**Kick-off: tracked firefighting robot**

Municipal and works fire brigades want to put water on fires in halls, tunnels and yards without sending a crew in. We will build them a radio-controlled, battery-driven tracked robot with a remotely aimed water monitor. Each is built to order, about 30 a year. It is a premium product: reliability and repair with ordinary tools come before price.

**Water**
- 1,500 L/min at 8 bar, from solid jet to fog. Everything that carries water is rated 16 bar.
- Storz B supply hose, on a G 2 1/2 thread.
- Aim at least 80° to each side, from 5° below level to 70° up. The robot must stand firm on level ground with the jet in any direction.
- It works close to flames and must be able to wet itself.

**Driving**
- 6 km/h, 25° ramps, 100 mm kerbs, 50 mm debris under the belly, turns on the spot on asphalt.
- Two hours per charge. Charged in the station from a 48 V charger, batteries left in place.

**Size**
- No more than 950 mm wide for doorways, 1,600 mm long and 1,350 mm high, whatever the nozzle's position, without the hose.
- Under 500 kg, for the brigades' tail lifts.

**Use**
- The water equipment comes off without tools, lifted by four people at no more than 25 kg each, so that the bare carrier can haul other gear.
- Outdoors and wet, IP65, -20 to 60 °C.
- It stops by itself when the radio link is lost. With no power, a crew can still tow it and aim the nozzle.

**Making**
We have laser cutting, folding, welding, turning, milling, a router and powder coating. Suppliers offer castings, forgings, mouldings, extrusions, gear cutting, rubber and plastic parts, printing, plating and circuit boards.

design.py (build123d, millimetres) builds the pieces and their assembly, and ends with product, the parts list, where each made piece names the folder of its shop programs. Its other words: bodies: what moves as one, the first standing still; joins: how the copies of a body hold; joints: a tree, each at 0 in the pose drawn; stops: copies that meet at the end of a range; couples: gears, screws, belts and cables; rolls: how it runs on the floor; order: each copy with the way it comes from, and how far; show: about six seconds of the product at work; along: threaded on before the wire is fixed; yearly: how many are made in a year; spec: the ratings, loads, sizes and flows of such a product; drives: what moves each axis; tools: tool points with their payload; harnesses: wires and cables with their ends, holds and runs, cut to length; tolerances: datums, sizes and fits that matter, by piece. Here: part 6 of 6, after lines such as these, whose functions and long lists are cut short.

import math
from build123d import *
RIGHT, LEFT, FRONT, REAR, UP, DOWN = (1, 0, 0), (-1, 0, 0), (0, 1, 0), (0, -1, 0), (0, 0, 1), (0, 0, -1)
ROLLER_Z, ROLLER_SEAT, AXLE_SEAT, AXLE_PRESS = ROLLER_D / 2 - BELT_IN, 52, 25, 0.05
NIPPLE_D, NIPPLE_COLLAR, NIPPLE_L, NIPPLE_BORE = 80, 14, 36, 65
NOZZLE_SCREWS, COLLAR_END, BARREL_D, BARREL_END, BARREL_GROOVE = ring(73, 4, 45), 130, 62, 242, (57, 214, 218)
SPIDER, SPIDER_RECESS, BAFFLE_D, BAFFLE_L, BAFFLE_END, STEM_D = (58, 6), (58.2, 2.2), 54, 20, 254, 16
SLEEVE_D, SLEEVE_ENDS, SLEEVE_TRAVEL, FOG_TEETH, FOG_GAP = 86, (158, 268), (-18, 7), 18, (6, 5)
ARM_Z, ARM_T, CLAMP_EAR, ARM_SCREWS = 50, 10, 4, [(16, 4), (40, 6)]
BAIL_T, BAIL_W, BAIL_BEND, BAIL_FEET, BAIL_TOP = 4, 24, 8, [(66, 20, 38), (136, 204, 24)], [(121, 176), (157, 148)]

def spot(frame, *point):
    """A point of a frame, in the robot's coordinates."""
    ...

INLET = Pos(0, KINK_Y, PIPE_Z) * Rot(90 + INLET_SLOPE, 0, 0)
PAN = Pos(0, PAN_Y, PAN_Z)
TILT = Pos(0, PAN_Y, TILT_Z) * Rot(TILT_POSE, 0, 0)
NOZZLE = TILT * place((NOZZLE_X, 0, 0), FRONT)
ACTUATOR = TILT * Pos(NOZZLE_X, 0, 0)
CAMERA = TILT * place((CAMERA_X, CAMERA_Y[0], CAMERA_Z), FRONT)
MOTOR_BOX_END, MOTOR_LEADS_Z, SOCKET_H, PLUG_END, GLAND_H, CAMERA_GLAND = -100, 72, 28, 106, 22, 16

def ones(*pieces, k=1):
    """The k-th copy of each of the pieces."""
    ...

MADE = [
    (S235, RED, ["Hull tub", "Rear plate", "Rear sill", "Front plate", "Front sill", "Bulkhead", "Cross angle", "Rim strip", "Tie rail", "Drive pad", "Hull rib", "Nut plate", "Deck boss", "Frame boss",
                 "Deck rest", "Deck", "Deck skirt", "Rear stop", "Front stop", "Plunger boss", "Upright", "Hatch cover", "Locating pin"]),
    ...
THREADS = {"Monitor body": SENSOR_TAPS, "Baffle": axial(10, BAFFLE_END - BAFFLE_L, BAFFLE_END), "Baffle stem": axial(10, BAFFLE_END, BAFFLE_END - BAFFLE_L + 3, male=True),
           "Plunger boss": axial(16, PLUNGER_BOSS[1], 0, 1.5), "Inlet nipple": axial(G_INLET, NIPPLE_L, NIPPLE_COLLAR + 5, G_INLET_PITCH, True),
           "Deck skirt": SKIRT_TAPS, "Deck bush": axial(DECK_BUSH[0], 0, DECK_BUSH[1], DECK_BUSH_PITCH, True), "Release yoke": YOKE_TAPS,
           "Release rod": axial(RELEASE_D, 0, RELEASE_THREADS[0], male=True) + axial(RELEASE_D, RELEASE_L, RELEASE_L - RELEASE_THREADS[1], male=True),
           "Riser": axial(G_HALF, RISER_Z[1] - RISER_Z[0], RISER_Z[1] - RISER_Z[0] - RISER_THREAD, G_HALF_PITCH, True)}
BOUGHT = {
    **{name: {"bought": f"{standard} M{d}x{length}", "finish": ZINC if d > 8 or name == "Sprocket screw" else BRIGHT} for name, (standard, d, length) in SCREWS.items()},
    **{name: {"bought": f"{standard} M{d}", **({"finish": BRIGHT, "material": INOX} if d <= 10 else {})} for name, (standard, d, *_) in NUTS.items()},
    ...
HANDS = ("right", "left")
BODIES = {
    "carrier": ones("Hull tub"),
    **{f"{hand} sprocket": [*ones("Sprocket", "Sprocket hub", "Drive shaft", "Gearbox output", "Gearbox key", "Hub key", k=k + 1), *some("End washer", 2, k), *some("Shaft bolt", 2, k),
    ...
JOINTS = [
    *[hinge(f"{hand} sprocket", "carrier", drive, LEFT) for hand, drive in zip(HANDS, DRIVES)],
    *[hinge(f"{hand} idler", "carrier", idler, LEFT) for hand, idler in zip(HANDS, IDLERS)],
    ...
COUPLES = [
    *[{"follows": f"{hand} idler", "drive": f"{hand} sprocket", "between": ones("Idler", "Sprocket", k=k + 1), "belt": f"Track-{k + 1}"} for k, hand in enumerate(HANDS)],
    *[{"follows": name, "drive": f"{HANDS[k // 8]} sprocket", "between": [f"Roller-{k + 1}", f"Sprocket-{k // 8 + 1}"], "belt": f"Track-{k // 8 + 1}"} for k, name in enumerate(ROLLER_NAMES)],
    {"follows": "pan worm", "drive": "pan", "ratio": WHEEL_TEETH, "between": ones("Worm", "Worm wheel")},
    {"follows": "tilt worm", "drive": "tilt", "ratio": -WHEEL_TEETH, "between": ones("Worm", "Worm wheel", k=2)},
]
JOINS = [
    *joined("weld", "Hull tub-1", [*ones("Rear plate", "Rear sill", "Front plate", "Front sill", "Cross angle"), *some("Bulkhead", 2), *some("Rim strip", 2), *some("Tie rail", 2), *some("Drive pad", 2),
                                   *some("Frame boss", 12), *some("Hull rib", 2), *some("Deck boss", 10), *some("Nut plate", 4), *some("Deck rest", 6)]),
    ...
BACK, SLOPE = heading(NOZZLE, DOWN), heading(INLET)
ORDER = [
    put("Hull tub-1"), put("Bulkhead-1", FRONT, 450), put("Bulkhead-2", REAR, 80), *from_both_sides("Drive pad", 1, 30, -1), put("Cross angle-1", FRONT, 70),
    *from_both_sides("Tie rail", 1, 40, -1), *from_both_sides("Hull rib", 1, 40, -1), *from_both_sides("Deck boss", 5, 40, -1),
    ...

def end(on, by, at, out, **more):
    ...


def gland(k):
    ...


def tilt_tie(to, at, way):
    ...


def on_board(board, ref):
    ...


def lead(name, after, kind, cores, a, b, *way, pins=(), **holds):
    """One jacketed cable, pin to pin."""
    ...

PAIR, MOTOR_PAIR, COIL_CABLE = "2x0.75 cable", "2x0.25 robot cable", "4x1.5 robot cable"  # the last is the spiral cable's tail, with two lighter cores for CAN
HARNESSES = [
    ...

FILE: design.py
    lead("Camera", "Bail screw-1", MOTOR_PAIR, [("+24V_CAM", "brown", 0.17), ("GND", "blue", 0.17)], {**on_board("Monitor", "J7"), "fitted_in_place": True},
         end("Camera gland-1", "lead", spot(CAMERA, -18, CAMERA_GLAND, -9), LEFT), 62, "g", 240, spot(PAN, 25, -80, 190), spot(TILT, 0, -45, 35), "root", 90, "tip",
         208, spot(TILT, -165, 70, -14), spot(TILT, -218, 56, -26), g=gland(2),
         root=tilt_tie("Camera arm-1", (-15, 18, ARM_Z - 2.5), (1, -2, 0)), tip=tilt_tie("Camera arm-1", (-90, 64, ARM_Z - 2.5), (-3, 1, 0))),
    lead("Pattern motor", "Bail screw-1", MOTOR_PAIR, [("JET_A", "brown", 0.6), ("JET_B", "blue", 0.6)], {**on_board("Monitor", "J4"), "fitted_in_place": True, "keyed": "by the lead's length"},
         end("Pattern actuator-1", "lead", spot(ACTUATOR, 78, 154, -2), BACK), 72, "g", 275, spot(PAN, 40, -80, 170), spot(TILT, 72, -35, 20), "foot", 160, spot(TILT, 108, 78, 38), g=gland(3),
         foot=tilt_tie("Bail-1", (BAIL_FEET[0][0] + BAIL_W / 2 + 2.7, 30, BAIL_FEET[0][2] + 2), FRONT)),
]

product = {
    "name": "Tracked firefighting robot",
    "yearly": 30,
    "pieces": {**{name: {"folder": name.lower().replace(" ", "_"), "material": material, "finish": finish, **({"threads": THREADS[name]} if name in THREADS else {})}
                  for material, finish, names in MADE for name in names}, **BOUGHT},
    "bodies": BODIES, "joins": JOINS, "joints": JOINTS, "couples": COUPLES, "order": ORDER, "harnesses": HARNESSES,
    "stops": [{"joint": "pattern", "at": limit, "between": ones("Actuator slider", "Pattern actuator")} for limit in SLEEVE_TRAVEL],
    "rolls": {"along": list(FRONT), "wheels": [[f"{hand} sprocket", f"Sprocket-{k + 1}"] for k, hand in enumerate(HANDS)]},  # it rolls on the belts round them
    "drives": [*[{"joint": f"{hand} sprocket", "by": ones("Track gearbox", "Gearbox output", k=k + 1), "rated": 127, "peak": 300, "speed": 857, "brake": True} for k, hand in enumerate(HANDS)],
               {"joint": "pan", "by": ones("Pan motor", "Pan motor shaft"), "rated": 94, "peak": 149, "speed": 24, "brake": True},  # the recoil, beside the axis, asks 8.5 N m a bar
               {"joint": "tilt", "by": ones("Tilt motor", "Tilt motor shaft"), "rated": 60, "peak": 80, "speed": 10},
               {"joint": "pattern", "by": ones("Pattern actuator", "Actuator slider"), "rated": 400, "peak": 600, "speed": 6}],
    "tools": [{"on": "Nozzle body-1", "at": spot(NOZZLE, 0, 0, BAFFLE_END), "payload_kg": 0.7}],  # the water that fills elbow and nozzle
    "show": [{"light": True, "seconds": 0.3}, {"move": {"roll": 400}, "seconds": 1.5}, {"move": {"pan": 46, "tilt": 25}, "seconds": 1.2}, {"move": {"pattern": SLEEVE_TRAVEL[0]}, "seconds": 0.7},
             {"move": {"pan": -60, "tilt": -20}, "seconds": 1.8}, {"move": {"pan": 0, "tilt": 45, "pattern": SLEEVE_TRAVEL[1]}, "seconds": 1.3}],
    "tolerances": {"Roller axle": {"features": [{"at": [0, 0, 0], "d": AXLE_SEAT + AXLE_PRESS, "size": "js7"}]}},
    "spec": {"grams": 400000,  # an estimate
             "ip": 65,
             "volts": 48, "run_hours": 2, "use": "outdoor, wet, vehicle", "celsius": [-20, 60], "mates": [["Inlet nipple-1", "G2 1/2"]],
             "flows": [{"of": "water", "bar": 8, "in": spot(INLET, 0, 0, NIPPLE_L - 5), "out": spot(NOZZLE, 0, 0, BAFFLE_END + 6)}],
             "loads": [{"on": "Nozzle body-1", "newtons": 1000, "way": BACK, "at": spot(NOZZLE, 0, 0, COLLAR_END)}, {"in": "Feed pipe-1", "bar": 16}, {"in": "Monitor body-1", "bar": 16}]},
}
